We run walking therapy in a chain of rehabilitation clinics and build our own equipment.
We need a ceiling-track gait training system: an overhead trolley that carries part of a patient's weight through a harness, with one straight length of track.

1. Volume: 60 systems a year.
2. It holds a patient of 181 kg at rest, and takes a chosen weight of up to 91 kg off a walking patient.
3. For the worst fall, reckon with a pull of 5.5 kN on everything that holds the patient.
4. It follows a walker at up to 1.8 m/s without holding them back, and stops within 0.5 m after an emergency stop.
5. The point where the harness clips on travels from 300 to 1,900 mm above the floor, at 0.35 m/s or more with 181 kg.
6. The new length has the section of our existing tracks: an I-beam 101.6 mm high and 76.2 mm wide, with 6 mm flanges and a 4 mm web, its underside 2,700 mm above the floor. The ceiling steel lies 314 mm above that underside, with four M8 fixings on 90 by 44 mm every 1,345 mm; one length spans three such groups. The trolley must also suit our closed loops with bends of 1.1 m radius, which patients walk round repeatedly.
7. The trolley stays within 260 mm below the beam, 1,150 mm in length and 380 mm either side of the track's centre line. Two fitters with a lifting table must manage it: 75 kg at most.
8. Supply is 110 V, 20 A. Use is indoors, eight hours a day.
9. The emergency stop may not depend on software. Staff must be able to lower a patient without mains.
10. Aim for 16,000 dollars a system, with no more than 10,000 dollars of tooling in all.
11. The maker is a general engineering shop with machining, sheet metal, welding and printing. It has suppliers for castings, forgings, mouldings, extrusions, gears, springs, finishes, sewing and circuit boards.

## Design

**What the patient asks of the machine**

1. **Loads.** 181 kg pulls the rope with 1,780 N. The fall case, 5.5 kN, sizes the rope's path. A sheave that turns the rope back sees twice that, 11 kN, so each runs on a roller bearing rated at 14 kN static. The rope is 9 mm polyamide of 22 kN, four times the worst pull.

2. **The trolley drives itself.** A passive trolley would be lighter, but a walker who reaches 1.8 m/s in one second would have to drag 58 kg with 58 × 1.8 = 104 N. Instead an encoder reads the rope's angle at its guide and commands a travel motor.

**Fitting a hoist into 260 mm under the beam**

3. **Everything lies flat.** The rope leaves the top of the drum and runs level, 31 mm under the beam, until a guide sheave turns it down. The spring lies flat too. The cover ends 232 mm below the beam.

4. **The winch lies across the track.** From motor to side plate it takes about 505 mm. In line behind the 790 mm body it would make about 1,295 mm, beyond the limit. Crosswise, the whole trolley is 1,003 mm long, from the winch's side plates to the front guide rollers.

5. **Winch sizing.** The drum winds at 146 mm diameter, so the patient needs 1,780 × 0.073 = 130 N m. The motor gives 2.4 × 81 × 0.8 = 155 N m through an 81:1 cycloidal reducer rated at 167 N m. The worst fall makes 402 N m, against the reducer's 412 N m peak and the brake's 6 × 81 = 486 N m. At 4,500 rpm the rope runs at 0.42 m/s. An idler leads it off the drum within 3° of its groove, and over four wraps remain at the lowest point.

**Soft support that also measures**

6. **A sprung cam between winch and patient.** Motor control alone leaves only the rope's own stretch for the first jerk. A straight spring on a moving pulley would need about 75 mm of travel at 5.2 kN, or 69 N/mm; the empty spreader's 17 N would then move it only 0.5 mm, too little to tell slack rope. Here the rope loops round a sheave on a 150 mm arm. The arm turns a cam whose radius grows with the square of the angle, so resistance starts low and rises steeply. An encoder under the cam gives the rope force.

7. **Spring and lever.** A roller on the cam swings a lever by about 12°. Its 96 mm crank squeezes a 475 N/mm die spring by 20 mm, to 9.6 kN. That pull acts 38 mm above the middle of the base plate and would bend it with about 370 N m. A strut over the spring therefore props the lever's axle against the spring's anchor.

8. **Cam materials.** The cam is 6061 aluminium with a screwed-on track of 450 HB steel, because the crowned roller bears on a small patch. The arm is 7075, and the lever is C45 steel, since only 16 mm is free between base plate and cam.

**Running round a loop**

9. **Two swivelling carriers, 630 mm apart.** Rigid wheels would scrub in a bend. Each carrier turns 20° on a kingpin, which suits a radius of 315 / sin 20° = 920 mm. Guide rollers run on the web.

10. **Travel drive.** 1.27 N m × 7 × 0.95 on a 25 mm wheel radius gives 338 N, and 5,000 rpm gives 1.87 m/s. Half the trolley's weight on the driven tyres would grip with only about 215 N at a friction of 0.76. Two 200 N springs press a roller up under the beam and raise this to about 520 N. Belts and a cross shaft drive the second wheel. The motor stands out sideways above the base plate, 328 mm from the centre line at most.

11. **Power from a conductor rail.** A trailing cable would wind up on a closed loop. A battery for eight hours at an assumed 300 W is 2.4 kWh, about 16 kg, which would use up the weight margin. A collector on a sideways slider follows an enclosed rail beside the beam.

**Stopping and letting down**

12. **A stop loop of relays.** Cover button, wireless stop, final rope limits and watchdog open a two-channel safety relay. It drops both drives' torque, the contactor and both brakes. A backup battery lets staff release the winch brake against the drive's dynamic braking. With no power at all, an 8 mm key in the motor shaft lowers π × 146 / 81 = 5.7 mm a turn.

13. **End of track.** At full speed the trolley carries 0.5 × 58 × 1.87² = 101 J; a pair of buffers takes 160 J.

**Making 60 a year with little tooling**

- Base plate, rear wall and side plates: 6061, laser cut, with seats bored and holes drilled in jigs.
- Carrier cheeks, cages and yokes: milled 6061, dowelled so that bearing seats line up.
- Drum: turned from tube, grooved like a thread and anodised.
- Shafts and axles: turned steel. The lever's axle is case-hardened and ground, as needles run on it.
- Cover: PC-ABS, thermoformed. An injection mould for a shell this size would break the tooling limit. Forming asks for draft, 3° on the walls and 1.5° on the side panels, and for rounded edges.
- Tyres: TPU moulded onto aluminium hubs. Rope, drum and pinch rollers: acetal.
- Beam: 6063 extrusion, drilled and powder coated, with the earth wire's seat masked.
- Harness: cut cloth and webbing, sewn.
- Bought: motors, reducers, drives, encoders, bearings, die spring, belts, rail, safety units, rope, buckles and carabiners.

**Cables**

Leads to both carriers have loops for the swivel. The travel motor's gland stands clear of the motor's swing. Looms run under the base plate, and the drum encoder's leads lie in a channel in the side plate.

**Order of assembly and service**

1. Build the carrier halves. Press both wheel bearings before the gearhead goes on, so that an anvil can back the shaft and inner ring.
2. Join the halves on the yoke with cross shaft and pinch roller; tension the belts with the eccentrics.
3. Screw the rear wall to the base plate, the winch to the wall and the side plates to both; tighten the drum's stub last, once the drum has centred it.
4. Fit rope guide, idlers, power supply, cam arm, lever, spring and strut.
5. Set the carriers on their kingpins and fit the cam from below.
6. Fit the collector's slider and the electrics, wire, reeve the rope and close the cover.
7. Roll the trolley onto the beam and bolt on the end stops.
8. Clip on spreader and harness, set the limit cams through the side hatch, and calibrate with weights.

For service the cover comes off downward.

**Check against the brief**

- 181 kg at rest: met by the winch, 155 N m against 130 N m; missed by the harness, which is too small for most such patients.
- 91 kg while walking: to be tested; estimated at 23° of the cam's 35°.
- 5.5 kN fall: missed at the small wheel bearings, and for want of an absorber, without which the limit isn't assured above about 65 kg. The free carrier takes 5,500 × 360 / 630 = 3.1 kN; with weight and springs, each wheel sees 1.9 kN, and its small bearing 1.4 kN against about 1.3 kN static. It must be replaced after such a fall, and a pull to the side loads one wheel still more. Needle bearings on hardened shafts must therefore go into the wheel cages before release, as the web nearly touches the cage in a bend and leaves no room for ball bearings that stand the side pull. Their size has to be worked out with that pull, and may cost some of the wheels' width. The rest of the path, with the harness's seams and buckles, is to be tested.
- 1.8 m/s: met, 1.87 m/s. Drag on the walker: to be tested.
- Stop within 0.5 m: to be tested. The brake's 364 N gives 0.26 m, plus 0.03 m for the relay; with the motor's inertia and the brake's own delay, 0.36 m is estimated.
- Clip-on height and speed: met without load, 170 to 2,170 mm, and in speed, 0.42 m/s; 1,900 mm with 181 kg is to be tested, as the upper end is then about 2,029 mm less the rope's stretch.
- Track fixings: met, 313.6 mm high under steel at 314 mm, with holes on 90 by 44 mm every 1,345 mm.
- 1.1 m bends: met by the trolley, which suits 920 mm, with the power rail outside. Only the straight rail is drawn so far; a bent one for the loops, with its arms and feed, must be designed before release. With the rail inside, the slider suits only bends of about 3 m or more.
- Size: met, 232 mm deep; 1,003 mm long on the straight and about 1,010 mm in a bend; 328 mm to the side on the straight, and about 360 mm where the rear corner swings out in a 1.1 m bend.
- 75 kg: to be tested; the budget is 58 kg, but an estimate piece by piece comes to about 67 kg. At that weight the emergency stop would take about 0.40 m, and the buffers 117 J.
- Supply: to be tested; rated duty is estimated at 17 A.
- Eight hours a day: to be tested; the rail needs no charging pause.
- Stop without software and lowering without mains: provided, to be tested. By key, a metre takes 177 turns.
- Volume, cost and tooling: not costed. The shop's hours for 60 a year, and the prices of pieces and tools against 16,000 and 10,000 dollars, have to be worked out before release. Laser-cut plate, the thermoformed cover and bought drives serve them.

Other trade-offs: if the winch stays locked in a fall, the spring alone catches about 65 kg from a barely taut rope, and a heavier patient reaches the cam's TPU stop. Until an absorber is fitted, the limit of 5.5 kN isn't assured for that patient, and the fall case is missed there too. Before release a tear-webbing absorber that catches 181 kg below 5.5 kN must go between rope and spreader, and be proved with dropped weights; a softer stop has no room, as 181 kg at rest already holds the cam at about 31° of its 35°. At that angle the cam has let out about 141 mm of rope, so the clip-on point reaches 2,170 − 141 = 2,029 mm, less the rope's stretch. In a lift from 300 mm about 3.5 m of rope is loaded, and a stretch of 3.7% would take 3,500 × 0.037 = 130 mm, all that is left above 1,900 mm; it has to be measured. To keep 1,900 mm, the absorber and its links may add about 129 mm less that stretch; a pack of 180 mm with a carabiner of its own would add 250 mm. A pack that short, and how the rope's eye holds it, have to be worked out. The tyres slip before the travel drive reaches its peak. The harness is designed in one middle size. Before release it must be sewn in a range of sizes up to the girth of a 181 kg patient, as a loose one lets the wearer slip out; this costs patterns and stock, but no moulds. The girths of each size at chest, waist and thigh have to be worked out. None of the changes due before release is in the model yet: it still has the small wheel bearings, no absorber between rope and spreader, only the straight power rail, and the harness in one middle size only.

design.py (build123d, millimetres) builds the pieces and their assembly, and ends with product, the parts list, where each made piece names the folder of its shop programs. Part 1 of 6:

FILE: design.py
"""Ceiling-track gait training trolley: track, two carriers, winch, sprung cam, rope guide, spreader and harness."""

import contextlib
import functools
import math

from build123d import *

# The trolley's sizes count from the beam's underside (z), the web (y) and the back of the rear wall (x).

# Track
TRACK_Z = 2700  # beam's underside above the floor
TRACK_FROM, TRACK_TO = -1330, 1780
BEAM_H, BEAM_W, BEAM_FLANGE, BEAM_WEB, BEAM_ROOT = 101.6, 76.2, 6, 4, 6  # aluminium I-beam 4 x 3 inch
BEAM_GAUGE = 22  # bolts in the top flange, each side of the web
HANGER_X = (-1230, 115, 1460)
POST_SIDE, POST_WALL, POST_L = 40, 3, 200
FOOT_L, FOOT_T, FOOT_BOLT_X = 120, 6, 45
RAIL_Y, RAIL_Z, RAIL_W, RAIL_H, RAIL_WALL, RAIL_SLOT = -235, -16, 54, 88, 4, 12
RAIL_ARM_X = (-900, 905, 1650)
RAIL_ARM_W, RAIL_ARM_LEG, RAIL_ARM_T, RAIL_ARM_BEND = 36, 27, 6, 10
RAIL_ARM_TIP, RAIL_ARM_LEG_FROM = RAIL_Y - 22, -44
FEED_X, CONDUCTORS = 340, [(-1, 36), (-1, 62), (1, 49)]  # side and height of live, neutral and earth
STOP_X = (-1160, 1610)  # faces of the buffers; a pair takes 160 J, and the trolley has 100 J at full speed
STOP_L, STOP_REACH, STOP_T, STOP_FOOT, STOP_SETBACK, STOP_BOLTS = 82, 91, 25, 22, 12, (50, 70)
BUFFER_D, BUFFER_L, BUFFER_STUD, BUFFER_PLATE = 50, 75, 12, 4  # a steel plate at each end spreads the blow over the whole foam

# Frame
BASE_TOP, BASE_T, BASE_HALF, BASE_REAR = -42, 12, 264, -3
BASE_BOTTOM, BASE_MID = BASE_TOP - BASE_T, BASE_TOP - BASE_T / 2
NEAR_END, FAR_END = 570, 790  # noses of the short and the long lobe
SIDE_T, SIDE_TOP, SIDE_RAIL_BOTTOM, SIDE_FRONT, SIDE_R, SIDE_BEVEL = 12, -36, -56, 14.5, 80, 1.5
SIDE_OUT = BASE_HALF + SIDE_T
WALL_T, WALL_BOTTOM = 10, -208
WALL_SCREW_Y, WALL_SCREW_Z = (-240, -120, -30, 20, 120, 240), (-96, -194)
COVER_PITCH, COVER_SCREW_X0 = 101.6, 149
COVER_SCREW_X = {side: [COVER_SCREW_X0 + k * COVER_PITCH for k in range(count)] for side, count in ((-1, 5), (1, 7))}
SIDE_SCREW_X = {side: [x - COVER_PITCH / 2 for x in row[::2]] for side, row in COVER_SCREW_X.items()}
SPOKES, SPOKE_W, SPOKE_RIM_R = 8, 10, 64
PANEL_Z, INLET_Y, LAMP_Y, SOUNDER_Y = -180, -52, -5, -131
INLET_CUT, INLET_SCREWS, LAMP_HOLE, SOUNDER_HOLE = (33, 25), 21, 22.3, 28.3  # IEC 60320 C20, 22 mm lamp, 28 mm sounder
MOTOR_LEADS, SIGNAL_LEAD, SIGNAL_PAIR = [(8, -4.5), (6, 4.5)], 4, (-2.6, 2.6)  # diameter and offset of the power and the feedback lead; diameter; offsets of two side by side
BREAKER, BREAKER_CUT, BREAKER_DEEP, BREAKER_SCREWS, ROCKER, ROCKER_THROW = (-186, -148), (45, 23), 42, 28, (30, 15, 7), 20  # mains switch and breaker, behind the winch's motor
GLANDS, GLAND_THREAD, GLAND_PLAY = [("Motor gland", 25, MOTOR_LEADS), ("Signal gland", 16, [(SIGNAL_LEAD, y) for y in SIGNAL_PAIR])], 20, 0.5
WALL_GLAND, BASE_GLANDS = (-138, -78), [(235, 145), (756, 205)]  # the travel motor's gland stands clear of the motor's swing
LIP_T, LIP_BEND, LIP_HALF, LIP_FLANGE, LIP_TOP, LIP_LOW = 1.5, 2, 254, 27, -186, -197
LIP_SCREWS = [(-243, -194), (-164, -194), (-92, -194), (60, -202.5), (200, -202.5)]

# Cover
COVER_WALL, COVER_DRAFT, COVER_EDGE_R, COVER_REAR, COVER_LOW_RIM = 3.4, 3, 9, 15, BASE_BOTTOM - 0.5
COVER_HALF = 280.8  # at the rim
BELLY_Z, LOBE_Z, RAMP_X, RAMP_R, NOSE_R = -232, -192, (330, 410), 70, 46
HEEL_X, HEEL_ANGLE = 58, 20  # the belly rises to the rear wall
SLOT = [(310, -48, 46), (505, -48, 25), (620, -223), (900, -223), (900, 120), (620, 90, 60), (562, 64, 25), (310, 64, 46)]  # between the lobes, at the base plate
PANEL_TOP, PANEL_BORDER, PANEL_DEEP, PANEL_FLARE = -60, 14, 1.8, 68
PANEL_DRAFT = 1.5  # the side panels are sunk at the top and raised at the bottom, so that the cover leaves its tool
NOTCH_X, NOTCH_Z = 52, -88  # beside the tow bar
VENT_X, VENT_W, VENT_Y = (35, 46), 5, [(-210, -90), (-60, 60), (90, 210)]
NOSE_VENTS = {-1: (-205, -188, -171), 1: (160, 177, 194)}
NOSE_VENT_Z, NOSE_VENT_D = (-76, -90, -104, -118), 9
FAN_X, FAN_Y, FAN_Z, FAN_SIDE, FAN_T, FAN_PITCH = 505, 80, -122, 60, 25, 50
ANTENNAS = [(505, -250), (505, -165)]
BUTTON_X, BUTTON_Z, BUTTON_HOLE, BUTTON_TRAVEL = 90, -188, 22.3, 5  # 22 mm emergency stop in the far side panel
CAM_LEAD_HOLE, GUIDE_LEAD_HOLE, GROMMET_D = (535, -105, -140), (385, 68.1, -100), 14  # the encoders' plugs pass through when the cover comes off
CAM_LEAD_WAY = Vector(SLOT[1][1] - SLOT[2][1], SLOT[2][0] - SLOT[1][0]).normalized()

# Carriers, each about its kingpin
DRIVE_X, FREE_X, SWIVEL = 110, 740, 20  # for curves down to R 920 with the power rail outside, as on a loop, and R 3000 with it inside
WHEEL_D, WHEEL_HUB_D, WHEEL_Y, WHEEL_W, WHEEL_SHAFT_D = 50, 40, 15, 23, 12
AXLE_Z, TYRE_SQUASH = BEAM_FLANGE + WHEEL_D / 2, 0.1
CHEEK_IN, CHEEK_T, CHEEK_HALF, CHEEK_TOP, CHEEK_BOTTOM = 68, 10, 52, 68, -38
CHEEK_OUT = CHEEK_IN + CHEEK_T
CAGE_IN, CAGE_WEB, CAGE_HALF, CAGE_BAR, CAGE_BOTTOM, CAGE_BAR_Z = 5, 13, 44, 12, 16, (40, 68)  # clears the web where it bulges between the guide rollers on a curve
CAGE_SCREWS, CAGE_DOWELS = [[(s * (CAGE_HALF - CAGE_BAR / 2), z) for s in (-1, 1) for z in heights] for heights in ((46, 62), (54,))]
CAGE_FLOAT, CARRIER_DOWEL = 0.5, (4, 20)  # the cage's bearing is free to slide in its seat
ROLLER_D, ROLLER_H, ROLLER_X, EAR_Z, EAR_Y = 38, 32, 64, (19, 28), 32
ROLLER_Y = BEAM_WEB / 2 + 0.25 + ROLLER_D / 2  # with play for the web's tolerance and paint
YOKE_HALF, YOKE_TOP, YOKE_BOTTOM = 26, -10, -40
YOKE_SCREWS, YOKE_DOWELS = [(-14, -25), (14, -25)], [(-21, -33.5), (21, -33.5)]
KINGPIN_D, KINGPIN_NUT, THRUST_Z, THRUST_H = 20, 9, -23, 10
KINGPIN_END = BASE_BOTTOM - THRUST_Z - THRUST_H - KINGPIN_NUT  # along the pin, from its flange
KINGPIN_THREAD = (KINGPIN_END, KINGPIN_END + KINGPIN_NUT + 3)
PINCH_D, PINCH_BORE, PINCH_HALF, PINCH_X = 26, 16, 36, 42
PINCH_AXLE_D, PINCH_END_D, PINCH_FLAT, PINCH_FLAT_W, PINCH_TRAVEL = 10, 8, 3, 16, 1.5
PINCH_WIRE, PINCH_OD, PINCH_COILS, PINCH_FITTED, PINCH_FREE, PINCH_SPRING_Y = 2.5, 15, 4, 21, 25, 56  # two springs of 200 N
SHELF_TOP = -PINCH_D / 2 - PINCH_FLAT - PINCH_FITTED
BELT_PITCH, BELT_TEETH, BELT_W, BELT_LAND, BIG_TEETH, SMALL_TEETH = 5, 50, 15, 0.57, 24, 16  # HTD 5M
CROSS_X, CROSS_Z, CROSS_D = -56.4, -18, 10
ECCENTRIC_D, ECCENTRIC_THROW, ECCENTRIC_HEAD, ECCENTRIC_FLATS, ECCENTRIC_WALL = 30, 1, (36, 4), 30, 6.5  # both are turned alike to tension the belts
ECCENTRIC_HOLE = 15  # an anvil passes it to back the inner ring as the cross shaft is pressed in
MARK_SENSOR, MARK_SCREW_Y = (14, 60, 12), (30, 44)  # from, to and height; it counts the bolts in the beam's top flange
SPROCKET_Y, SPROCKET_L = WHEEL_Y + WHEEL_W, 28
BUMPER_D, BUMPER_L, BUMPER_Y, BUMPER_Z = 25, 15, CHEEK_IN + CHEEK_T / 2, 34
ADAPTER_D, ADAPTER_T, ADAPTER_SCREW_R, ADAPTER_SPIGOT, ADAPTER_SCALLOP_R = 85, 20, 37.5, 33, 42
SMALL_FRAME, SMALL_SPIGOT, SMALL_BOLT_R, SMALL_GEAR_L, SMALL_MOTOR_L, TRAVEL_RATIO = 60, 50, 35, 88, 142, 7  # 60 mm servo face: spigot 50, holes on 70
BELL_L, BELL_D, BELL_FLANGE_D, BELL_SCREW_R, ENCODER_SCREW_R, ENCODER_L, STUB_D, STUB_L = 34, 42, 60, 25, 14, 36, 6, 15

# Winch
WINCH_X, WINCH_Z = -100, -104
WINCH_RATIO = 81  # lifts the full static load without the brake
ROPE_D, DRUM_D, DRUM_BORE, DRUM_Y, DRUM_L, DRUM_BANDS, DRUM_PITCH = 9, 146, 116, 84, 166, (16, 12), 11
DRUM_RELIEFS = [(DRUM_BANDS[0], DRUM_BANDS[0] + DRUM_PITCH), (DRUM_L - DRUM_BANDS[1] - DRUM_PITCH - 6, DRUM_L - DRUM_BANDS[1])]
RELIEF_R = (DRUM_D - ROPE_D) / 2 - 0.2
GROOVE_TIP, GROOVE_ANGLE = 5.8, 50
ROPE_Z = WINCH_Z + DRUM_D / 2
HUB_D, HUB_T, END_HUB_T, DRUM_SCREW_R, OUTPUT_SCREW_R = 152, 15, 8, 64.5, 40
MOUNT_Y, MOUNT_T, MOUNT_BORE, MOUNT_FOOT, MOUNT_SCREW_Z = 2, 15, 80, 46, (-32, 0, 32)
GEAR_D, GEAR_L, GEAR_SCREW_R, HOUSING_SCREW_R = 138, 40, 62.5, 51
HOUSING_L, MOTOR_PLATE_SIDE, MOTOR_PLATE_T, MOTOR_PLATE_SCREW_R = 75, 98, 15, 42
BIG_FRAME, BIG_SPIGOT, BIG_BOLT_R, BIG_MOTOR_L, BIG_SHAFT_D = 84, 70, 45, 126, 19  # 80 mm servo face: spigot 70, holes on 90
COUPLING_D, COUPLING_L = 40, 60
HAND_STUB_D, HAND_SOCKET = 14, (8, 10)  # a hexagon key through the spoked plate's hub winds the patient down against the brake
END_HUB_RECESS, END_HUB_DEEP, END_HUB_SCREW_R = 4, 12, 48
STUB_FLANGE_D, STUB_FLANGE_T, STUB_SCREW_R, STUB_HOLE, STUB_REACH, STUB_END_T = 98, 8, 40.5, 8.5, 60, 4  # its wide holes let it settle on the drum's axis
DRUM_ENCODER_D, DRUM_ENCODER_L, DRUM_ENCODER_SPIGOT, DRUM_ENCODER_SCREW_R, TANG = 58, 50, 36, 24, (10, 4)  # 58 mm clamping flange: spigot 36, three M4 on 48
HATCH_D, HATCH_COVER_D, HATCH_T, HATCH_SCREW_R, LIMIT_SCREW_R = 46, 62, 1.5, 27, 17  # the four limit cams are set through the side plate, with the rope on
DRIVER_HALF, DRIVER_H, DRIVER_W, DRIVER_FOOT = 36, 46, 20, 18
CHANNEL_END, CHANNEL_W, CHANNEL_DEEP = (24, -133), 10, 6  # the drum encoder's leads pass the rear wall in it
DRUM_ROLLER_D, DRUM_ROLLER_Y, DRUM_ROLLER_ANGLE, DRUM_ROLLER_GAP, DRUM_ROLLER_AXLE_D, DRUM_ROLLER_SEAT = 20, (138, 210), 115, 0.5, 12, (12.1, 6)  # keeps slack turns in their groove

# Rope path
ROPE_X = 470  # the rope is 9 mm polyamide of 22 kN; its path is sized for 5.5 kN, the worst fall of a 181 kg patient
SHEAVE_R, SHEAVE_D, SHEAVE_W, SHEAVE_PIN_D, SHEAVE_GAP, PIN_SINK = 38, 88, 18, 17, 5, 5
SHEAVE_ROOT_R, SHEAVE_FLARE = 4.8, 15
IDLERS = [(255, 65), (347, SHEAVE_R), (460, 156)]  # the last leads the rope off the drum within 3 degrees of its groove
KEEPER, KEEPER_GAP, IDLER_KEEPERS, ARM_KEEPERS = (6, 30), 1.5, [(105, 238), (262,), (79,)], (-55, -170)  # pins that keep a slack rope in the flat sheaves, by their angles
GUIDE_X, GUIDE_Z, GUIDE_SWING = ROPE_X - SHEAVE_R, ROPE_Z - SHEAVE_R, 30
GUIDE_WINDOW = (100, 80, 12)
GUIDE_ARM_IN, GUIDE_ARM_T, GUIDE_DROP, GUIDE_ROLLER_D, GUIDE_PIN_D, GUIDE_STOP_R, GUIDE_SHIM = 11, 12, 95, 16, 8, 26, 1.5
GUIDE_BOLTS, GUIDE_BLOCK_W = [(-11, -60), (5, -88)], 20  # a block ties the arms into one frame against side pull
GUIDE_ROLLERS = [(SHEAVE_R + s * (GUIDE_ROLLER_D + ROPE_D + 0.5) / 2, -GUIDE_DROP) for s in (-1, 1)]
CROSS_ROLLER_D, CROSS_ROLLER_L, CROSS_ROLLER_DROP, CROSS_ROLLER_PIN = 24, 22, 118, (6, 40)  # take the rope when the patient steps aside
BRACKET_IN, BRACKET_T, BRACKET_HALF, BRACKET_FOOT, BRACKET_FOOT_T = GUIDE_ARM_IN + GUIDE_ARM_T + GUIDE_SHIM, 15, 28, 59, 9
BRACKET_SCREWS, GUIDE_ENCODER_SCREW = [(-18, 49), (18, 49)], 24

# Cam, lever and spring
CAM_X, CAM_Y, CAM_TOP, CAM_T, CAM_HUB_T, CAM_SWING = 640, -20, -70, 20, 36, 35
CAM_HUB_R, CAM_HUB_ANGLE, CAM_LIP, CAM_SPACER, CAM_RELIEF = 31, 30, 2, 1.5, CAM_TOP - BASE_TOP - 30.5
CAM_BASE_R, CAM_START, CAM_TIP, CAM_HEEL, CAM_RISE = 98, 70, -82, -112, 0.0036  # the radius grows with the square of the angle
TRACK_T, TRACK_W, TRACK_FROM_ANGLE, TRACK_SCREW_ANGLES = 12, 17, 14, (7, -19, -44, -68)
ARM_ANGLE, ARM_R, ARM_BOTTOM, ARM_T = 92, 150, -20, 14
POST_R, POST_W, POST_SPAN, POST_BOLTS, POST_DOWEL, POST_BOLT_SINK = 72, 28, (-6, 44), (10, 28), (10, 80), 4  # a curved block that makes arm and cam one stiff piece; angles from the arm
STOP_RING_W, STOP_RING_PAD = 36, 8  # and the degrees by which its ends are thicker than its sides
AXLE_FLANGE_D, AXLE_FLANGE_T, AXLE_SCREW_R, AXLE_PILOT, AXLE_D = 66, 6, 25, 26, 20
LEVER_X, LEVER_Y, LEVER_L, LEVER_T, LEVER_AXLE_D, LEVER_PILOT, LEVER_ROOT_R = 690, -178, 155, 12, 25, 32, 0.5
FOLLOWER_BORE, FOLLOWER_D, FOLLOWER_W, FOLLOWER_HEAD = 15, 35, 19, (20, 3)  # NATR15
NEEDLE_OD, NEEDLE_W, RACE_W, WASHER_T, LEVER_SHOULDER, LEVER_FLOAT = 32, 12, 12.5, 1.5, 0.7, 0.3  # HK2512, on the cam's axle with an inner ring; the lever floats between its axle's own shoulders
RACE_GAP = 0.5
CRANK_ANGLE, CRANK_L, CRANK_T, CRANK_HUB_D, CRANK_HUB_H, BLOCK_DOWEL_R, BLOCK_SCREW_R, BLOCK_W, BLOCK_DOWEL = 122, 96, 17, 42, 32.5, 46, (59, 74), 22, (12, 50)
CRANK_BOTTOM = BASE_TOP + AXLE_FLANGE_T + WASHER_T
LEVER_TOP = BASE_BOTTOM - LEVER_SHOULDER - LEVER_FLOAT - WASHER_T
EYE_T, EYE_L, EYE_PIN_L, ROD_BUSH_L = 15.8, 31, 16, 15
SPRING_Z = CRANK_BOTTOM + CRANK_T + EYE_PIN_L / 2
SPRING_ID, SPRING_OD, SPRING_RATE, SPRING_FITTED, SPRING_FREE, SPRING_ANGLE = 25, 50, 475, 88.8, 89, 195  # ISO 10243 die spring, squeezed 23 % at the stop; the nut sets a preload of half what the empty spreader gives
HEAD_AT, HEAD_T, SEAT_T, TIE_Y, TIE_D, TIE_L, ANCHOR_BAR, ANCHOR_EYE, ROD_D, ROD_THREAD = 50, 12, 6, 33, 14, 118, 14, 28, 12, 31
ROD_STUD, ANCHOR_H, ANCHOR_PIN_D = 14, SPRING_Z - EYE_PIN_L / 2 - BASE_TOP, 20
ANCHOR_AT = HEAD_AT + HEAD_T + TIE_L + ANCHOR_EYE
STRUT_Z, STRUT_T, STRUT_W, STRUT_EYE_D, STRUT_PIN_D, STRUT_GROOVE = 17, 12, 24, 34, 18, (12, 1.35)  # over the spring; it props the lever's axle against the anchor, so that neither bends the base plate

# Collector and cooling
TOW_X, TOW_Y, TOW_Z, TOW_GAUGE, TOW_ROD_D = 42, (-264, -179), -35, 11, 8
TOW_POST_T, TOW_POST_HALF, SLIDER_HALF, TOW_ABOVE, TOW_PIN_D = 10, 26, 6.5, 6.5, 8
TOW_FLOAT, TOW_WINDOW = 6, (14, 64)  # the collector's round pin turns with the rail and floats up and down in the slider; it dips into the base plate
BRUSH_X, SHOE_X, TOW_GROOVE = (-26, 26), (-42, 42), (6, 0.74)  # two round shoes steer it by the rail's slot; DIN 6799 size 6
SINK_X, SINK_Y, SINK_L, SINK_W, SINK_BASE, SINK_H, SINK_FINS, SINK_PITCH = 135, -192, 125, 92, 5, 16, 11, 6.5
SINK_SCREWS = [(sx * 40.5, sy * 20) for sx in (-1, 1) for sy in (-1, 1)]

# Electrics under the base plate: centre and screw pattern of each unit
WINCH_DRIVE, TRAVEL_DRIVE, DRIVE_SCREWS = (135, -195), (125, 185), [(sx * 72, sy * 40) for sx in (-1, 1) for sy in (-1, 1)]
SUPPLY, SUPPLY_SCREWS = (655, 190), [(sx * 58.5, sy * 38.5) for sx in (-1, 1) for sy in (-1, 1)]
BATTERY, BATTERY_SIZE, STRAP_W, STRAP_T, STRAP_BEND, STRAP_FOOT, STRAP_SCREW, STRAP_PLAY = (387, 202), (140, 70, 40), 70, 1.5, 2, 22, 50, 0.2
RESISTOR, RESISTOR_SCREWS = (285, 170), [(0, -52), (0, 52)]
CONTACTOR, CONTACTOR_SCREWS = (180, -65), [(-34, 0), (34, 0)]
MAINS_FILTER, FILTER_SCREWS = (70, -80), [(0, -38), (0, 38)]
FUSES, FUSE_SCREWS = (206, 5), [(0, -29), (0, 29)]
RADIO, RADIO_SCREWS = (505, -195), [(0, -41), (0, 41)]
SAFETY_RELAY, SAFETY_SCREWS = (115, 95), [(-56, 0), (56, 0)]
RECEIVER, RECEIVER_SCREWS = (320, -112), [(0, -31), (0, 31)]
BACKUP, BACKUP_SCREWS = (520, 195), [(0, -34), (0, 34)]
POWER_BOARD, CONTROL_BOARD, BOARD_SIZE, BOARD_R, BOARD_T, STANDOFF_L = (282, -206), (398, -206), (100, 80), 3, 1.6, 10
BOARD_SCREWS = [(sx * 45, sy * 35) for sx in (-1, 1) for sy in (-1, 1)]
POWER_PLUGS = {"supply": (-34, 31), "backup": (-22, 31), "winch brake": (-9, 31), "travel brake": (4, 31), "fan": (15, 31), "lamp": (24.5, 31), "sounder": (34, 31),
               "safety": (-27.5, -31), "receiver": (1.5, -31), "limits": (28, -31), "button": (-44, -19), "control": (44, 0), "direction": (44, 22)}
CONTROL_PLUGS = {"power": (-24, -31), "winch": (-2, -31), "travel": (11, -31), "radio": (29, -31), "drum": (-31, 31), "position": (-16, 31), "cam": (-1, 31), "guide": (14, 31), "mark": (28, 31)}
FAN_PLATE_T, FAN_PLATE_W, FAN_PLATE_FOOT, FAN_PLATE_SCREWS = 2, 70, 26, [(-22, -17), (22, -17)]
EARTH_STUD, BEAM_STUD, EARTH_BAR, EARTH_BAR_SCREWS = (36, -22), (FEED_X - 110, -BEAM_GAUGE), (130, 45), [(-28, 0), (28, 0)]  # their seats are masked from the finish
LOOM_X, TIE_YS, TIE_DROP, TIE_SCREW = 262, (30, -70), 124, 14
UNITS = {"drive": (128, 96, 58, 10), "resistor": (40, 90, 20, 1), "contactor": (54, 45, 60, 5), "filter": (50, 62, 40, 4), "radio": (50, 68, 22, 3), "earth": (42, 12, 10, 3),
         "safety": (99, 45, 60, 4), "receiver": (70, 50, 28, 1), "fuses": (72, 44, 56, 5), "backup": (70, 56, 45, 4)}  # length, width, height, terminals

# Spreader and harness, heights above the room's floor; the assembly is then lowered until the cuffs end on z = 0
HOOK_YAW, WEARER_YAW, HOIST = 32, -18, (-380, 1620)
BLOCK_TOP, BLOCK_H, BLOCK_SIZE, BLOCK_ROOF = 1860, 62, (34, 52), 10
SPINDLE_D, SPINDLE_HEAD, SPINDLE_FLATS, SPINDLE_TOP, SWIVEL_BEARING_H = 15, 4, 17, 1864.5, 9
SPINDLE_ROOT = BLOCK_TOP - BLOCK_ROOF - SWIVEL_BEARING_H
COLLAR_D, COLLAR_BORE, COLLAR_T, COLLAR_SKIRT, LOCK_PIN, LOCK_PIN_Z = 28, 10.5, 4, 4, (3, 12), 1856  # the collar is the eye bolt's full seat; the pin is drilled through spindle and bolt once they are tight
BAR_T, BAR_TOP, BAR_NOTCH, BAR_BOTTOM, BAR_HOLE_D, BAR_HOLE_Z, BAR_HOLES = 10, 1857, 1826, 1775, 14, 1790, (179, 207, 235)
BAR_SCREWS = [(s * 19.5, z) for s in (-1, 1) for z in (1805, 1818)]
EYE_BOLT_OUTER, EYE_BOLT_INNER = 45, 25  # sizes of DIN 580 M10
CLIP_WIRE, CLIP_END_R, CLIP_STRAIGHT, LINK_PLAY = 9, 16.5, 47, 0.02
RING_WIRE, RING_R, RING_LEG, RING_CORNER, ROPE_EYE_H = 8, 32, 8, 6, 80
CHEST_W, WAIST_W, TORSO_DEEP, TORSO_R, CLOTH_T, WEB_T, TAB_T = 370, 320, 210, 48, 3, 2.5, 1.5
LAP, JOG_Y, JOG_R, JOG_ANGLE = (-52, 70), -70, 12, 25  # the ends of each band overlap in front, the outer one stepping out over the tapes
TAPE_W, TAPE_L, TAPE_T, CUFF_LAP, CUFF_END = 50, 120, 1.25, 90, 4  # hook and loop; a cuff's ends overlap by so many degrees on its outer side
LAP_STEP = CLOTH_T + 2 * TAPE_T
CHEST_Z, MIDDLE_Z, WAIST_Z, FLAP_TOP, CUFF_Z = (1140, 1230), (1050, 1126), (905, 1036), 1320, (610, 716)
STRAP_Y, SHOULDER_W, SHOULDER_LEAN, SHOULDER_SPLAY, SHOULDER_TAIL, BACK_STRAP_W = 108, 50, 19, 15, 130, 25  # carabiner, ring and strap hang in one line, splayed toward the chest
SHOULDER_BUCKLE_DROP, SHOULDER_BAR, SHOULDER_TAB_L, BUCKLE_BAR_FLAT = 24, 19.5, 75, 5
TIE_STRAP_Y, TIE_STRAP_W, TIE_STRAP_Z, ADJUSTER_L, ADJUSTER_TAIL, BAND_BARS = 93, 38, 1090, 95, 45, 36
GIRTH_Z, GIRTH_SEAM, GIRTH_TAIL = (1182, 982), 35, 80  # straps round chest band and belt carry the hoop load; their buckles lie on the wearer's left
LEG_STRAP_Y, LEG_STRAP_W, LEG_LEAN, LEG_SEAM, LEG_RISE, LEG_TAIL, LEG_BARS, LEG_TAB_L = 99, 25, 5, 50, 26, 70, 18, 60
CUFF_D, CUFF_FLAT, CUFF_Y = 176, 26, 106
CUFF_R = (CUFF_D - CLOTH_T - LAP_STEP) / 2  # of the end that lies under

# Standard parts
LOCK_NUT = {4: 5, 5: 6.2, 6: 7, 8: 9.2, 12: 14.4}
PITCH = {3: 0.5, 4: 0.7, 5: 0.8, 6: 1, 8: 1.25, 10: 1.5, 12: 1.75, 16: 2, 20: 1}  # M20 is the fine thread of bearing nuts
CLEAR = {3: 3.4, 4: 4.5, 5: 5.5, 6: 6.6, 8: 9, 10: 11, 12: 13.5}
CAP_HEAD = {3: 5.5, 4: 7, 5: 8.5, 6: 10, 8: 13, 10: 16}
BUTTON_HEAD = {3: 5.7, 4: 7.6, 5: 9.5, 6: 10.5, 8: 14, 10: 17.5}
SOCKET = {3: 2, 4: 2.5, 5: 3, 6: 4, 8: 5, 10: 6}
SEAT_FIT, JOURNAL_FIT = 0.02, 0.01  # housings are N7, shafts k6
NEEDLE_SEAT = NEEDLE_OD - 2 * SEAT_FIT  # R7 for a drawn cup in aluminium
BUSH_OD, BUSH_FLANGE, ROD_BUSH_OD, STOP_PIN = 23, 1.5, 14, (6, 20)
DOWEL_FIT = 0.02  # a dowel is this much tight in one piece and this much free in the other
CLIP_GROOVE_D, CLIP_GROOVE_W = 8, 1.05  # DIN 6799 size 8
FLATS = {4: 7, 5: 8, 6: 10, 8: 13, 12: 18, 16: 24}
BEARINGS = {"NUP203": (17, 40, 12), 6004: (20, 42, 12), 6800: (10, 19, 5), 6805: (25, 37, 7), 6813: (65, 85, 10), 6900: (10, 22, 6)}

X, Y, Z, NX, NY, NZ = (1, 0, 0), (0, 1, 0), (0, 0, 1), (-1, 0, 0), (0, -1, 0), (0, 0, -1)


def polar(r, angle, about=(0, 0)):
    return about[0] + r * math.cos(math.radians(angle)), about[1] + r * math.sin(math.radians(angle))


def circle_of(r, count, start=0):
    return [polar(r, start + 360 * k / count) for k in range(count)]


def about(centre, points):
    return [(centre[0] + u, centre[1] + v) for u, v in points]


def facing(point, out, x=None):
    """A place at point whose z looks along out."""
    return Location(Plane(origin=point, x_dir=x or (Y if abs(out[0]) > 0.9 else X), z_dir=out))


def on_face(out, level, points):
    """Places on the face that looks along the axis out and lies at level; points give the other two coordinates."""
    k = [abs(v) for v in out].index(1)
    return [facing((*p[:k], level, *p[k:]), out) for p in points]


def across(y):
    """The x, z plane at y; an extrusion from it runs toward -y."""
    return Plane.XZ.offset(-y)


def outline(corners, plane=Plane.XY, bevel=False):
    """A face through corners (u, v); a third number rounds the corner, or chamfers it."""
    points, runs = [Vector(*c[:2]) for c in corners], []
    for k, corner in enumerate(corners):
        p = points[k]
        back, ahead = (points[k - 1] - p).normalized(), (points[(k + 1) % len(points)] - p).normalized()
        size, half = corner[2] if len(corner) > 2 else 0, math.radians(back.get_angle(ahead)) / 2
        leg = size if bevel or not size else size / math.tan(half)
        crown = p + (back + ahead).normalized() * (size / math.sin(half) - size) if size and not bevel else None
        runs.append((p + back * leg, crown, p + ahead * leg))
    edges = []
    for k, (start, crown, end) in enumerate(runs):
        if (start - runs[k - 1][2]).length > 1e-6:
            edges.append(Edge.make_line(runs[k - 1][2], start))
        if (end - start).length > 1e-6:
            edges.append(Edge.make_line(start, end) if crown is None else Edge.make_three_point_arc(start, crown, end))
    return upright(Face(Wire(edges)), plane)


def upright(face, plane):
    return (face if face.normal_at().Z > 0 else -face).moved(plane.location)


def section(*corners):
    """Half the section (r, z) of a round piece; a third number chamfers the corner."""
    return outline(corners, Plane.XZ, bevel=True)


def rounded(length, width, r, centre=(0, 0), plane=Plane.XY):
    return outline([(centre[0] + u * length / 2, centre[1] + v * width / 2, r) for u, v in ((-1, -1), (1, -1), (1, 1), (-1, 1))], plane)


def hull(circles, plane=Plane.XY):
    """The face that a band round the circles (u, v, r), listed anticlockwise, encloses."""
    ways = [math.degrees(math.atan2(b[1] - a[1], b[0] - a[0]) - math.acos((a[2] - b[2]) / math.dist(a[:2], b[:2]))) for a, b in zip(circles, circles[1:] + circles[:1])]
    edges = []
    for k, c in enumerate(circles):
        start, sweep_, following = ways[k - 1], (ways[k] - ways[k - 1]) % 360, circles[(k + 1) % len(circles)]
        edges.append(Edge.make_three_point_arc(*[polar(c[2], start + f * sweep_, c) for f in (0, 0.5, 1)]))
        edges.append(Edge.make_line(polar(c[2], ways[k], c), polar(following[2], ways[k], following)))
    return upright(Face(Wire(edges)), plane)


def arc_slot(r, start, end, width, centre=(0, 0), plane=Plane.XY):
    middle, a, b = (start + end) / 2, polar(r, start, centre), polar(r, end, centre)
    arcs = [[polar(r + s * width / 2, t, centre) for t in (start, middle, end)] for s in (-1, 1)]
    arcs += [[polar(width / 2, t + s * turn, p) for turn in (0, 90, 180)] for p, t, s in ((a, start, -1), (b, end, 1))]
    return upright(Face(Wire([Edge.make_three_point_arc(*p) for p in arcs])), plane)


def block(x, y, z, mode=Mode.ADD):
    """A box between the pairs of coordinates."""
    with Locations((min(x), min(y), min(z))):
        Box(abs(x[1] - x[0]), abs(y[1] - y[0]), abs(z[1] - z[0]), align=Align.MIN, mode=mode)


def boss(places, d, height, mode=Mode.ADD):
    with Locations(*places):
        Cylinder(d / 2, height, align=(Align.CENTER, Align.CENTER, Align.MIN), mode=mode)


def bore(places, *steps, lead=0, point=False):
    """Holes that go down from places in steps (diameter, depth), with a lead-in chamfer, and a drill's point if blind."""
    rim, depth = [(0, 0)] + [(steps[0][0] / 2 + lead, 0)] * bool(lead), lead
    for d, down in steps:
        rim += [(d / 2, -depth), (d / 2, -down)]
        depth = down
    rim.append((0, -depth - point * steps[-1][0] / 2 * math.tan(math.radians(20))))
    with Locations(*places):
        add(Solid.revolve(section(*rim), 360, Axis.Z), mode=Mode.SUBTRACT)


def tapped(places, m, depth, through=False):
    if through:
        return bore(places, (m, depth))
    bore(places, (m, depth), (round(m - PITCH[m] + 0.01, 1), depth + 3 * PITCH[m]), point=True)


def seat(number):
    """Diameter and depth of a bearing's housing."""
    return BEARINGS[number][1] - SEAT_FIT, BEARINGS[number][2]


def journal_r(number):
    """Radius of the shaft that a bearing is pressed on."""
    return (BEARINGS[number][0] + JOURNAL_FIT) / 2


def tight(dowel):
    return round(dowel[0] - DOWEL_FIT, 2)


def free(dowel):
    return round(dowel[0] + DOWEL_FIT, 2)


def countersunk(places, m, depth):
    """For ISO 10642 heads."""
    bore(places, (CLEAR[m], depth), lead=(2.24 * m - CLEAR[m]) / 2)


def cam_radius(angle):
    return CAM_BASE_R + CAM_RISE * (CAM_START - angle) ** 2


def lever_angle(swing):
    """Where the lever points when its roller lies on the cam, which has swung so far."""
    face = [polar(cam_radius(a / 20), a / 20 + swing, (CAM_X, CAM_Y)) for a in range(20 * CAM_TIP, 20 * TRACK_FROM_ANGLE)]
    clear, blocked = 35, 66
    for _ in range(22):
        angle = (clear + blocked) / 2
        roller = polar(LEVER_L, angle, (LEVER_X, LEVER_Y))
        clear, blocked = (angle, blocked) if min(math.dist(roller, p) for p in face) > FOLLOWER_D / 2 else (clear, angle)
    return clear


LEVER_ANGLE = lever_angle(0)
LEVER_SWING = LEVER_ANGLE - lever_angle(CAM_SWING)
CRANK_PIN = polar(CRANK_L, CRANK_ANGLE, (LEVER_X, LEVER_Y))
ANCHOR = polar(ANCHOR_AT, SPRING_ANGLE, CRANK_PIN)
STRUT_L, STRUT_ANGLE = math.dist(ANCHOR, (LEVER_X, LEVER_Y)), math.degrees(math.atan2(ANCHOR[1] - LEVER_Y, ANCHOR[0] - LEVER_X))
CAM_PULLEY = polar(ARM_R, ARM_ANGLE, (CAM_X, CAM_Y))
AXLE_SCREWS = circle_of(AXLE_SCREW_R, 4, 45)
BELL_SCREWS = circle_of(BELL_SCREW_R, 4, 45)
ADAPTER_SCREWS = circle_of(ADAPTER_SCREW_R, 4, 45)
FLANGES = [(DRIVE_X, 0), (FREE_X, 0), (CAM_X, CAM_Y), ANCHOR]  # of the kingpins, the cam's axle and the spring's anchor
KEEPER_R = SHEAVE_D / 2 + KEEPER_GAP + KEEPER[0] / 2
BASE_KEEPERS = [polar(KEEPER_R, angle, centre) for centre, angles in zip(IDLERS, IDLER_KEEPERS) for angle in angles]
ARM_KEEPER_POINTS = [polar(KEEPER_R, angle, (ARM_R, 0)) for angle in ARM_KEEPERS]
POST_DOWELS, POST_SCREWS = [[polar(POST_R, angle) for angle in angles] for angles in (POST_SPAN, POST_BOLTS)]
ECCENTRIC_ANGLE = math.degrees(math.atan2(AXLE_Z - CROSS_Z, -CROSS_X)) + 90  # square to the belts, in the middle of its adjustment
ECCENTRIC = polar(ECCENTRIC_THROW, ECCENTRIC_ANGLE, (CROSS_X, CROSS_Z))
CHEEK_REAR = ECCENTRIC[0] - ECCENTRIC_D / 2 - ECCENTRIC_WALL
MARK_SCREWS = [(CAGE_HALF - CAGE_BAR / 2, y) for y in MARK_SCREW_Y]
DRUM_ROLLER = polar((DRUM_D + ROPE_D + DRUM_ROLLER_D) / 2 + DRUM_ROLLER_GAP, DRUM_ROLLER_ANGLE, (WINCH_X, WINCH_Z))
STUB_SCREWS = circle_of(STUB_SCREW_R, 6, 15)
DRUM_ENCODER_SCREWS = circle_of(DRUM_ENCODER_SCREW_R, 3, 90)
HATCH_SCREWS = circle_of(HATCH_SCREW_R, 3, 45)
TOW_POST_Y = (TOW_Y[0] + TOW_POST_T / 2, TOW_Y[1] - TOW_POST_T / 2)
TOW_SCREWS = [(s * (TOW_POST_HALF - 5), 0) for s in (-1, 1)]
FOOT_BOLTS = [(sx * FOOT_BOLT_X, sy * BEAM_GAUGE) for sx in (-1, 1) for sy in (-1, 1)]
STOP_HOLES = [(x + s * (BUFFER_L + u), BUMPER_Z) for x, s in zip(STOP_X, (-1, 1)) for u in STOP_BOLTS]
FAN_SCREWS = circle_of(FAN_PITCH / math.sqrt(2), 4, 45)
KEY_Y, KEY_W, KEY_L, KEY_DEEP, HUB_KEYWAY = (WHEEL_Y + 4, SPROCKET_Y + 2), 4, 16, 2.5, 1.8  # DIN 6885
CROSS_KEY_Y, CROSS_KEY_W, CROSS_KEY_DEEP, CROSS_KEYWAY = SPROCKET_Y + 6, 3, 1.8, 1.4  # DIN 6885
SOCKET_KEYWAY, COUPLING_KEYWAY = (5, 16), (6, 2.8)  # width and length; width and depth
GEARHEAD_SCREW_R = 26
BATTERY_STOPS = [(s * (BATTERY_SIZE[0] + CAP_HEAD[4] + 0.2) / 2, 0) for s in (-1, 1)]
DRUM_TURNS, ROPE_WRAPS = 11, 8
LEVEL = TRACK_Z - CUFF_Z[0]
TRAVEL = (STOP_X[0] - DRIVE_X + CHEEK_HALF + BUMPER_L, STOP_X[1] - FREE_X - CHEEK_HALF - BUMPER_L)
CAM_WINDOWS = [(-84, -58), (-56, -30), (-28, -2), (0, 27), (29, 58), (146, 188), (192, 240)]
TRACK_SCREWS = [polar(cam_radius(a) - TRACK_W / 2 - 0.5, a) for a in TRACK_SCREW_ANGLES]
UNIT_SCREWS = [(WINCH_DRIVE, DRIVE_SCREWS), (TRAVEL_DRIVE, DRIVE_SCREWS), (RESISTOR, RESISTOR_SCREWS), (CONTACTOR, CONTACTOR_SCREWS), (MAINS_FILTER, FILTER_SCREWS), (RADIO, RADIO_SCREWS),
               (SAFETY_RELAY, SAFETY_SCREWS), (RECEIVER, RECEIVER_SCREWS), (BACKUP, BACKUP_SCREWS), (FUSES, FUSE_SCREWS), (EARTH_BAR, EARTH_BAR_SCREWS), *[((LOOM_X, y), [(TIE_SCREW, 0)]) for y in TIE_YS],
               (BATTERY, [(0, -STRAP_SCREW), (0, STRAP_SCREW)] + BATTERY_STOPS), ((FAN_X, FAN_Y + FAN_T), FAN_PLATE_SCREWS), ((SINK_X, SINK_Y), SINK_SCREWS), *[((TOW_X, y), TOW_SCREWS) for y in TOW_POST_Y]]
BASE_TAPS = {
    3: about(POWER_BOARD, BOARD_SCREWS) + about(CONTROL_BOARD, BOARD_SCREWS),
    4: [p for centre, pattern in UNIT_SCREWS for p in about(centre, pattern)],
    5: [EARTH_STUD],
    6: [p for centre in FLANGES + [(LEVER_X, LEVER_Y)] for p in about(centre, AXLE_SCREWS)] + [(GUIDE_X + u, s * v) for u, v in BRACKET_SCREWS for s in (-1, 1)],
}


# ---------------------------------------------------------------- track


def beam_section():
    half, web, top = BEAM_W / 2, BEAM_WEB / 2, BEAM_H - BEAM_FLANGE
    right = [(half, 0, 1), (half, BEAM_FLANGE, 1), (web, BEAM_FLANGE, BEAM_ROOT), (web, top, BEAM_ROOT), (half, top, 1), (half, BEAM_H, 1)]
    return right + [(-y, z, r) for y, z, r in reversed(right)]


def make_beam():
    with BuildPart() as beam:
        extrude(outline(beam_section(), Plane.YZ.offset(TRACK_FROM)), TRACK_TO - TRACK_FROM)
        bore(on_face(Z, BEAM_H, [p for x in HANGER_X for p in about((x, 0), FOOT_BOLTS)]), (CLEAR[8], BEAM_FLANGE))
        bore(on_face(Z, BEAM_H, [(x, s * BEAM_GAUGE) for x in RAIL_ARM_X for s in (-1, 1)]), (CLEAR[6], BEAM_FLANGE))
        bore(on_face(Z, BEAM_H, [BEAM_STUD]), (CLEAR[5], BEAM_FLANGE))  # for the earth wire
        bore(on_face(Y, BEAM_WEB / 2, STOP_HOLES), (CLEAR[8], BEAM_WEB))
    return beam.part


def make_hanger_post():
    with BuildPart() as post:
        extrude(rounded(POST_SIDE, POST_SIDE, 2 * POST_WALL), POST_L)
        extrude(rounded(POST_SIDE - 2 * POST_WALL, POST_SIDE - 2 * POST_WALL, POST_WALL), POST_L, mode=Mode.SUBTRACT)
    return post.part


def make_hanger_plate():
    with BuildPart() as plate:
        extrude(rounded(FOOT_L, BEAM_W, 6), FOOT_T)
        bore(on_face(Z, FOOT_T, FOOT_BOLTS + [(0, 0)]), (CLEAR[8], FOOT_T))
    return plate.part


def make_rail_arm():
    half, t, r = RAIL_ARM_W / 2, RAIL_ARM_T, RAIL_ARM_BEND
    with BuildPart() as arm:
        extrude(outline([(-half, RAIL_ARM_TIP, 8), (half, RAIL_ARM_TIP), (half, RAIL_ARM_LEG_FROM), (half - 3, RAIL_ARM_LEG_FROM), (half - 3, BEAM_W / 2, 4), (-half, BEAM_W / 2, 4)]), t)
        leg = [(half, 0), (half + r, 0, r), (half + r, -RAIL_ARM_LEG), (half + r + t, -RAIL_ARM_LEG), (half + r + t, t, r + t), (half, t)]
        extrude(outline(leg, across(RAIL_ARM_LEG_FROM)), RAIL_ARM_LEG_FROM - RAIL_ARM_TIP)
        bore(on_face(Z, t, [(0, -BEAM_GAUGE), (0, BEAM_GAUGE)]), (CLEAR[6], t))
        bore(on_face(Z, t, [(0, RAIL_Y)]), (CLEAR[8], t))
    return arm.part


def make_end_stop():
    """One of a pair that clamps the web; its foot is set back from the guide rollers."""
    arm = [(STOP_SETBACK, -38, 8), (0, -50, 3), (0, -STOP_REACH, 3), (18, -STOP_REACH, 4), (34, -STOP_FOOT, 8)]
    with BuildPart() as stop:
        extrude(outline([(STOP_SETBACK, 0), *arm, (STOP_L, -STOP_FOOT, 2), (STOP_L, 0)], Plane.XY.offset(-STOP_T / 2)), STOP_T)
        bore(on_face(Y, 0, [(x, 0) for x in STOP_BOLTS]), (CLEAR[8], STOP_FOOT))
        tapped(on_face(NX, 0, [(BEAM_WEB / 2 - BUMPER_Y, 0)]), 8, BUFFER_STUD + 2)
    return stop.part

# ---------------------------------------------------------------- frame and cover


def make_base_plate():
    top = Plane.XY.offset(BASE_TOP)
    rim = [(BASE_REAR, -BASE_HALF), (NEAR_END, -BASE_HALF), (NEAR_END, -150, 12), (706, -246, 38), (FAR_END, -70, 30), (FAR_END, BASE_HALF), (BASE_REAR, BASE_HALF)]
    reach = [polar(r, CRANK_ANGLE - turn, (LEVER_X, LEVER_Y)) for r, turn in ((BLOCK_DOWEL_R, LEVER_SWING), (CRANK_L, LEVER_SWING), (CRANK_L, 0), (BLOCK_DOWEL_R, 0))]
    ends = ARM_ANGLE + POST_SPAN[0] - STOP_RING_PAD + 0.8, ARM_ANGLE + POST_SPAN[1] + STOP_RING_PAD + CAM_SWING - 0.8
    with BuildPart() as plate:
        extrude(outline(rim, top), -BASE_T)
        extrude(rounded(*GUIDE_WINDOW, (GUIDE_X, 0), top), -BASE_T, mode=Mode.SUBTRACT)
        extrude(arc_slot(POST_R, *ends, STOP_RING_W + 2, (CAM_X, CAM_Y), top), -BASE_T, mode=Mode.SUBTRACT)  # its ends stop the cam
        extrude(hull([(*p, BLOCK_W / 2 + 2) for p in reach], top), -BASE_T, mode=Mode.SUBTRACT)
        extrude(rounded(*TOW_WINDOW, 4, (TOW_X, sum(TOW_Y) / 2), top), -BASE_T, mode=Mode.SUBTRACT)
        bore(on_face(Z, BASE_TOP, IDLERS), (SHEAVE_PIN_D, PIN_SINK + 0.3), (CLEAR[10], BASE_T), lead=0.5)
        bore(on_face(Z, BASE_TOP, FLANGES), (AXLE_PILOT, BASE_T), lead=0.5)
        bore(on_face(Z, BASE_TOP, [(LEVER_X, LEVER_Y)]), (LEVER_PILOT, BASE_T), lead=0.5)
        bore(on_face(Z, BASE_TOP, BASE_KEEPERS), (tight(KEEPER), BASE_T))
        for point, (_, m, _) in zip(BASE_GLANDS, GLANDS):
            bore(on_face(Z, BASE_TOP, [point]), (m + GLAND_PLAY, BASE_T))
        bore(on_face(Z, BASE_TOP, [(WALL_T / 2, y) for y in WALL_SCREW_Y]), (CLEAR[5], BASE_T))
        countersunk(on_face(Z, BASE_TOP, about(SUPPLY, SUPPLY_SCREWS)), 3, BASE_T)
        for m, points in BASE_TAPS.items():
            tapped(on_face(Z, BASE_TOP, points), m, BASE_T, through=True)
        for side, row in SIDE_SCREW_X.items():
            tapped(on_face((0, side, 0), side * BASE_HALF, [(x, BASE_MID) for x in row]), 5, 15)
    return plate.part


def side_plate(side, end, *lobes):
    """The plate round the winch's end, with the rail that carries the cover; its outer edge is bevelled."""
    inner, outer = side * BASE_HALF, side * SIDE_OUT
    plane, out = across(max(inner, outer)), (0, side, 0)
    tab = [(0, NOTCH_Z + 1), (NOTCH_X - 1, NOTCH_Z + 1, 2), (NOTCH_X - 1, SIDE_RAIL_BOTTOM)]  # keeps fingers out of the cover's notch
    neck = tab if side < 0 else [(0, -80), (SIDE_FRONT, -80), (SIDE_FRONT, SIDE_RAIL_BOTTOM, 6)]
    with BuildPart() as plate:
        extrude(hull([(WINCH_X, WINCH_Z, SIDE_R), (SIDE_FRONT - 8, WALL_BOTTOM + 2, 8), (SIDE_FRONT - 8, SIDE_TOP - 8, 8)], plane), SIDE_T)
        extrude(outline([(0, SIDE_TOP), *neck, (end, SIDE_RAIL_BOTTOM), (end, SIDE_TOP, 4)], plane), SIDE_T)
        for circles in lobes:
            extrude(hull(circles, plane), SIDE_T)
        chamfer(plate.faces().sort_by(Axis((0, 0, 0), out))[-1].outer_wire().edges(), SIDE_BEVEL)
        countersunk(on_face(out, outer, [(x, BASE_MID) for x in SIDE_SCREW_X[side]] + [(WALL_T / 2, z) for z in WALL_SCREW_Z]), 5, SIDE_T)
        tapped(on_face(out, outer, [(x, BASE_MID) for x in COVER_SCREW_X[side]]), 4, SIDE_T, through=True)
    return plate.part


def make_spoked_side_plate():
    half = 180 / SPOKES
    root = SPOKE_W / 2 / math.sin(math.radians(half))
    with BuildPart() as plate:
        add(side_plate(-1, NEAR_END - 8))
        with BuildSketch(across(-BASE_HALF)):
            with Locations((WINCH_X, WINCH_Z)):
                with PolarLocations(0, SPOKES, half):
                    add(outline([(root, 0, 3), (*polar(SPOKE_RIM_R - root - 2, -half, (root, 0)), 4), (SPOKE_RIM_R + 1, 0, 30), (*polar(SPOKE_RIM_R - root - 2, half, (root, 0)), 4)]))
                Circle(6)
            with Locations((-18, WINCH_Z - 16)):
                SlotOverall(76, 14, rotation=90)
        extrude(amount=SIDE_T, mode=Mode.SUBTRACT)
    return plate.part


def make_drum_side_plate():
    axis = WINCH_X, WINCH_Z
    with BuildPart() as plate:
        add(side_plate(1, FAR_END - 13, [(*axis, SIDE_R - 6), (*DRUM_ROLLER, 13)]))
        extrude(hull([(*axis, CHANNEL_W / 2), (*CHANNEL_END, CHANNEL_W / 2)], across(BASE_HALF)), -CHANNEL_DEEP, mode=Mode.SUBTRACT)
        bore(on_face(Y, SIDE_OUT, about(axis, STUB_SCREWS)), (STUB_HOLE, SIDE_T))
        bore(on_face(Y, SIDE_OUT, [axis]), (HATCH_D, SIDE_T))
        tapped(on_face(Y, SIDE_OUT, about(axis, HATCH_SCREWS)), 3, SIDE_T, through=True)
        bore(on_face(NY, BASE_HALF, [DRUM_ROLLER]), DRUM_ROLLER_SEAT)
        countersunk(on_face(Y, SIDE_OUT, [DRUM_ROLLER]), 6, SIDE_T)
    return plate.part


def make_hatch_cover():
    with BuildPart() as cover:
        boss([Location()], HATCH_COVER_D, HATCH_T)
        bore(on_face(Z, HATCH_T, HATCH_SCREWS), (CLEAR[3], HATCH_T))
    return cover.part


def make_rear_wall():
    back = Plane.YZ
    with BuildPart() as wall:
        block((0, WALL_T), (-BASE_HALF, BASE_HALF), (WALL_BOTTOM, BASE_BOTTOM))
        extrude(rounded(*INLET_CUT, 3, (INLET_Y, PANEL_Z), back), WALL_T, mode=Mode.SUBTRACT)
        extrude(rounded(*BREAKER_CUT, 3, BREAKER, back), WALL_T, mode=Mode.SUBTRACT)
        for y in (-1, 1):  # air from the fan leaves past the winch
            for k in range(4):
                extrude(rounded(10, 60, 5, (y * (62 + 20 * k) + 22, -112), back), WALL_T, mode=Mode.SUBTRACT)
        bore(on_face(NX, 0, [(LAMP_Y, PANEL_Z)]), (LAMP_HOLE, WALL_T))
        bore(on_face(NX, 0, [(SOUNDER_Y, PANEL_Z)]), (SOUNDER_HOLE, WALL_T))
        bore(on_face(NX, 0, [WALL_GLAND]), (GLANDS[0][1] + GLAND_PLAY, WALL_T))
        bore(on_face(NX, 0, [(MOUNT_Y - MOUNT_T / 2, WINCH_Z + z) for z in MOUNT_SCREW_Z]), (CLEAR[8], WALL_T))
        tapped(on_face(NX, 0, [(INLET_Y + s * INLET_SCREWS, PANEL_Z) for s in (-1, 1)] + about(BREAKER, circle_of(BREAKER_SCREWS, 2))), 3, WALL_T, through=True)
        tapped(on_face(NX, 0, LIP_SCREWS), 4, WALL_T, through=True)
        tapped(on_face(Z, BASE_BOTTOM, [(WALL_T / 2, y) for y in WALL_SCREW_Y]), 5, 15)
        for side in (-1, 1):
            tapped(on_face((0, side, 0), side * BASE_HALF, [(WALL_T / 2, z) for z in WALL_SCREW_Z]), 5, 15)
    return wall.part


def heel_z(x):
    return BELLY_Z + (HEEL_X - x) * math.tan(math.radians(HEEL_ANGLE))


def cover_side(end, inset, top):
    """Corners of a lobe's side view, inset from the cover's outside."""
    lean = math.tan(math.radians(COVER_DRAFT))
    ramp, heel = inset * math.tan(math.atan2(LOBE_Z - BELLY_Z, RAMP_X[1] - RAMP_X[0]) / 2), inset * math.tan(math.radians(HEEL_ANGLE / 2))
    return [(-10, top), (-10, heel_z(-10) + inset / math.cos(math.radians(HEEL_ANGLE))), (HEEL_X + heel, BELLY_Z + inset, 40 - inset),
            (RAMP_X[0] - ramp, BELLY_Z + inset, RAMP_R - inset), (RAMP_X[1] - ramp, LOBE_Z + inset, RAMP_R + inset),
            (end - inset + lean * (LOBE_Z + inset - SIDE_TOP), LOBE_Z + inset, NOSE_R - inset), (end - inset + lean * (top - SIDE_TOP), top)]


def cover_half_width(z, inset=0):
    return COVER_HALF - inset + math.tan(math.radians(COVER_DRAFT)) * (z - SIDE_TOP)


def sharp_edges(shape, below):
    rims = [(face, face.edges()) for face in shape.faces()]
    for edge in shape.edges():
        if edge.bounding_box().min.Z < below and edge.bounding_box().max.X > 0:
            a, b = [face for face, rim in rims if edge in rim]
            if a.normal_at(edge @ 0.5).dot(b.normal_at(edge @ 0.5)) < 0.99:
                yield edge


@functools.cache
def cover_body(inset):
    """The two-lobed body: the cover's outside or, inset by its wall, the tool that it is formed over."""
    top = SIDE_TOP + 10 + inset
    with BuildPart() as body:
        extrude(outline(cover_side(FAR_END, inset, top), Plane.XZ), -400)
        extrude(outline(cover_side(NEAR_END, inset, top), Plane.XZ), 400)
        extrude(outline([(s * cover_half_width(z, inset), z) for s, z in ((-1, 0), (-1, -300), (1, -300), (1, 0))], Plane.YZ.offset(-50)), 900, mode=Mode.INTERSECT)
        with BuildSketch():
            add(outline(SLOT))
            offset(amount=inset + BASE_BOTTOM * math.tan(math.radians(COVER_DRAFT)), kind=Kind.INTERSECTION)
        extrude(amount=300, dir=NZ, taper=-COVER_DRAFT, mode=Mode.SUBTRACT)
        fillet(list(sharp_edges(body.part, LOBE_Z + 60)), COVER_EDGE_R - inset)
        for side, end in ((-1, NEAR_END), (1, FAR_END)):
            add(side_panel(side, end, inset, 1))
            add(side_panel(side, end, inset, -1), mode=Mode.SUBTRACT)
    return body.part


def side_panel(side, end, inset, way):
    """The raised (1) or the sunk (-1) part of a side's panel, which has less draft than the wall round it."""
    border = PANEL_BORDER + way * inset * math.tan(math.radians(45 - PANEL_FLARE / 2))
    rear, top, notch_x, notch_z = COVER_REAR + border - 7, PANEL_TOP + PANEL_BORDER - border, NOTCH_X + border - 6, NOTCH_Z - border + 6
    corners = cover_side(end, border, top)
    step = [(notch_x, top, 10), (notch_x, notch_z, 6), (rear, notch_z, 10)] if side < 0 else [(rear, top, 10)]
    panel = step + [(rear, heel_z(rear) + border / math.cos(math.radians(HEEL_ANGLE)), 10), *corners[2:-1], (*corners[-1], 10)]
    frame = extrude(outline([(x, z - SIDE_TOP, *r) for x, z, *r in panel], Plane.XZ), 3, (0, side * way, 0), taper=PANEL_FLARE, mode=Mode.PRIVATE)
    floor = Plane((0, -side * PANEL_DEEP, PANEL_TOP - SIDE_TOP), X, (0, side, math.tan(math.radians(COVER_DRAFT - PANEL_DRAFT))))
    return frame.split(floor, Keep.BOTTOM if way > 0 else Keep.TOP).moved(Pos(0, side * (COVER_HALF - inset), SIDE_TOP) * Rot(-side * COVER_DRAFT, 0, 0))


def grommet_places():
    """In the middle of the slot's wall, and square to it."""
    return [facing(point, way, Z) * Rot(0, -COVER_DRAFT, 0) for point, way in ((CAM_LEAD_HOLE, tuple(CAM_LEAD_WAY)), (GUIDE_LEAD_HOLE, NY))]


def button_place():
    y = cover_half_width(PANEL_TOP) - PANEL_DEEP + (BUTTON_Z - PANEL_TOP) * math.tan(math.radians(PANEL_DRAFT))
    return facing((BUTTON_X, y, BUTTON_Z), (0, *polar(1, -PANEL_DRAFT)))


def cover_holes():
    """Places, diameter and depth of the nose vents, the fan grille, and the holes for antennas, leads and the stop button."""
    lean = math.tan(math.radians(COVER_DRAFT))
    vents = [facing((end + lean * (z - SIDE_TOP) + 1, y, z), X) for side, end in ((-1, NEAR_END), (1, FAR_END)) for y in NOSE_VENTS[side] for z in NOSE_VENT_Z]
    leads = [place * Pos(0, 0, 4) for place in grommet_places()]
    return [(vents, NOSE_VENT_D, 7), (on_face(NY, SLOT[-1][1], about((FAN_X, FAN_Z), circle_of(21, 10) + circle_of(9, 4))), 9, 12), (on_face(NZ, LOBE_Z, ANTENNAS), CLEAR[6], COVER_WALL + 1), (leads, GROMMET_D, 9),
            ([button_place() * Pos(0, 0, 1)], BUTTON_HOLE, COVER_WALL + 2)]


def make_cover():
    with BuildPart() as cover:
        add(cover_body(0))
        block((COVER_REAR, 900), (-400, 400), (SIDE_TOP, -300), Mode.INTERSECT)
        add(cover_body(COVER_WALL), mode=Mode.SUBTRACT)
        block((0, 900), (-BASE_HALF - 1, BASE_HALF + 1), (COVER_LOW_RIM, 0), Mode.SUBTRACT)  # under the base plate
        block((0, NOTCH_X), (-300, -BASE_HALF), (NOTCH_Z, 0), Mode.SUBTRACT)
        for x in VENT_X:
            for y0, y1 in VENT_Y:
                extrude(rounded(VENT_W, y1 - y0, VENT_W / 2, (x, (y0 + y1) / 2), Plane.XY.offset(BELLY_Z)), 20, mode=Mode.SUBTRACT)
        for side in (-1, 1):
            countersunk(cover_screws(side), 4, 5)
            boss(cover_screws(side), 2.24 * 4, 1, Mode.SUBTRACT)
        for places, d, depth in cover_holes():
            bore(places, (d, depth))
    return cover.part


def cover_screws(side):
    return on_face((0, side, 0), side * cover_half_width(BASE_MID, 0.3), [(x, BASE_MID) for x in COVER_SCREW_X[side]])


def lip_outline():
    """The upright leg of the strip that holds the cover's rear edge, from the rear; it clears the sounder and the inlet."""
    notch = [(SOUNDER_Y - 19, LIP_TOP), (SOUNDER_Y - 12, LIP_LOW - 1), (SOUNDER_Y + 12, LIP_LOW - 1), (SOUNDER_Y + 19, LIP_TOP)]
    return [(-LIP_HALF, LIP_TOP, 2), *notch, (INLET_Y - 31, LIP_TOP, 2), (INLET_Y - 31, LIP_LOW, 2), (LIP_HALF, LIP_LOW, 2)]
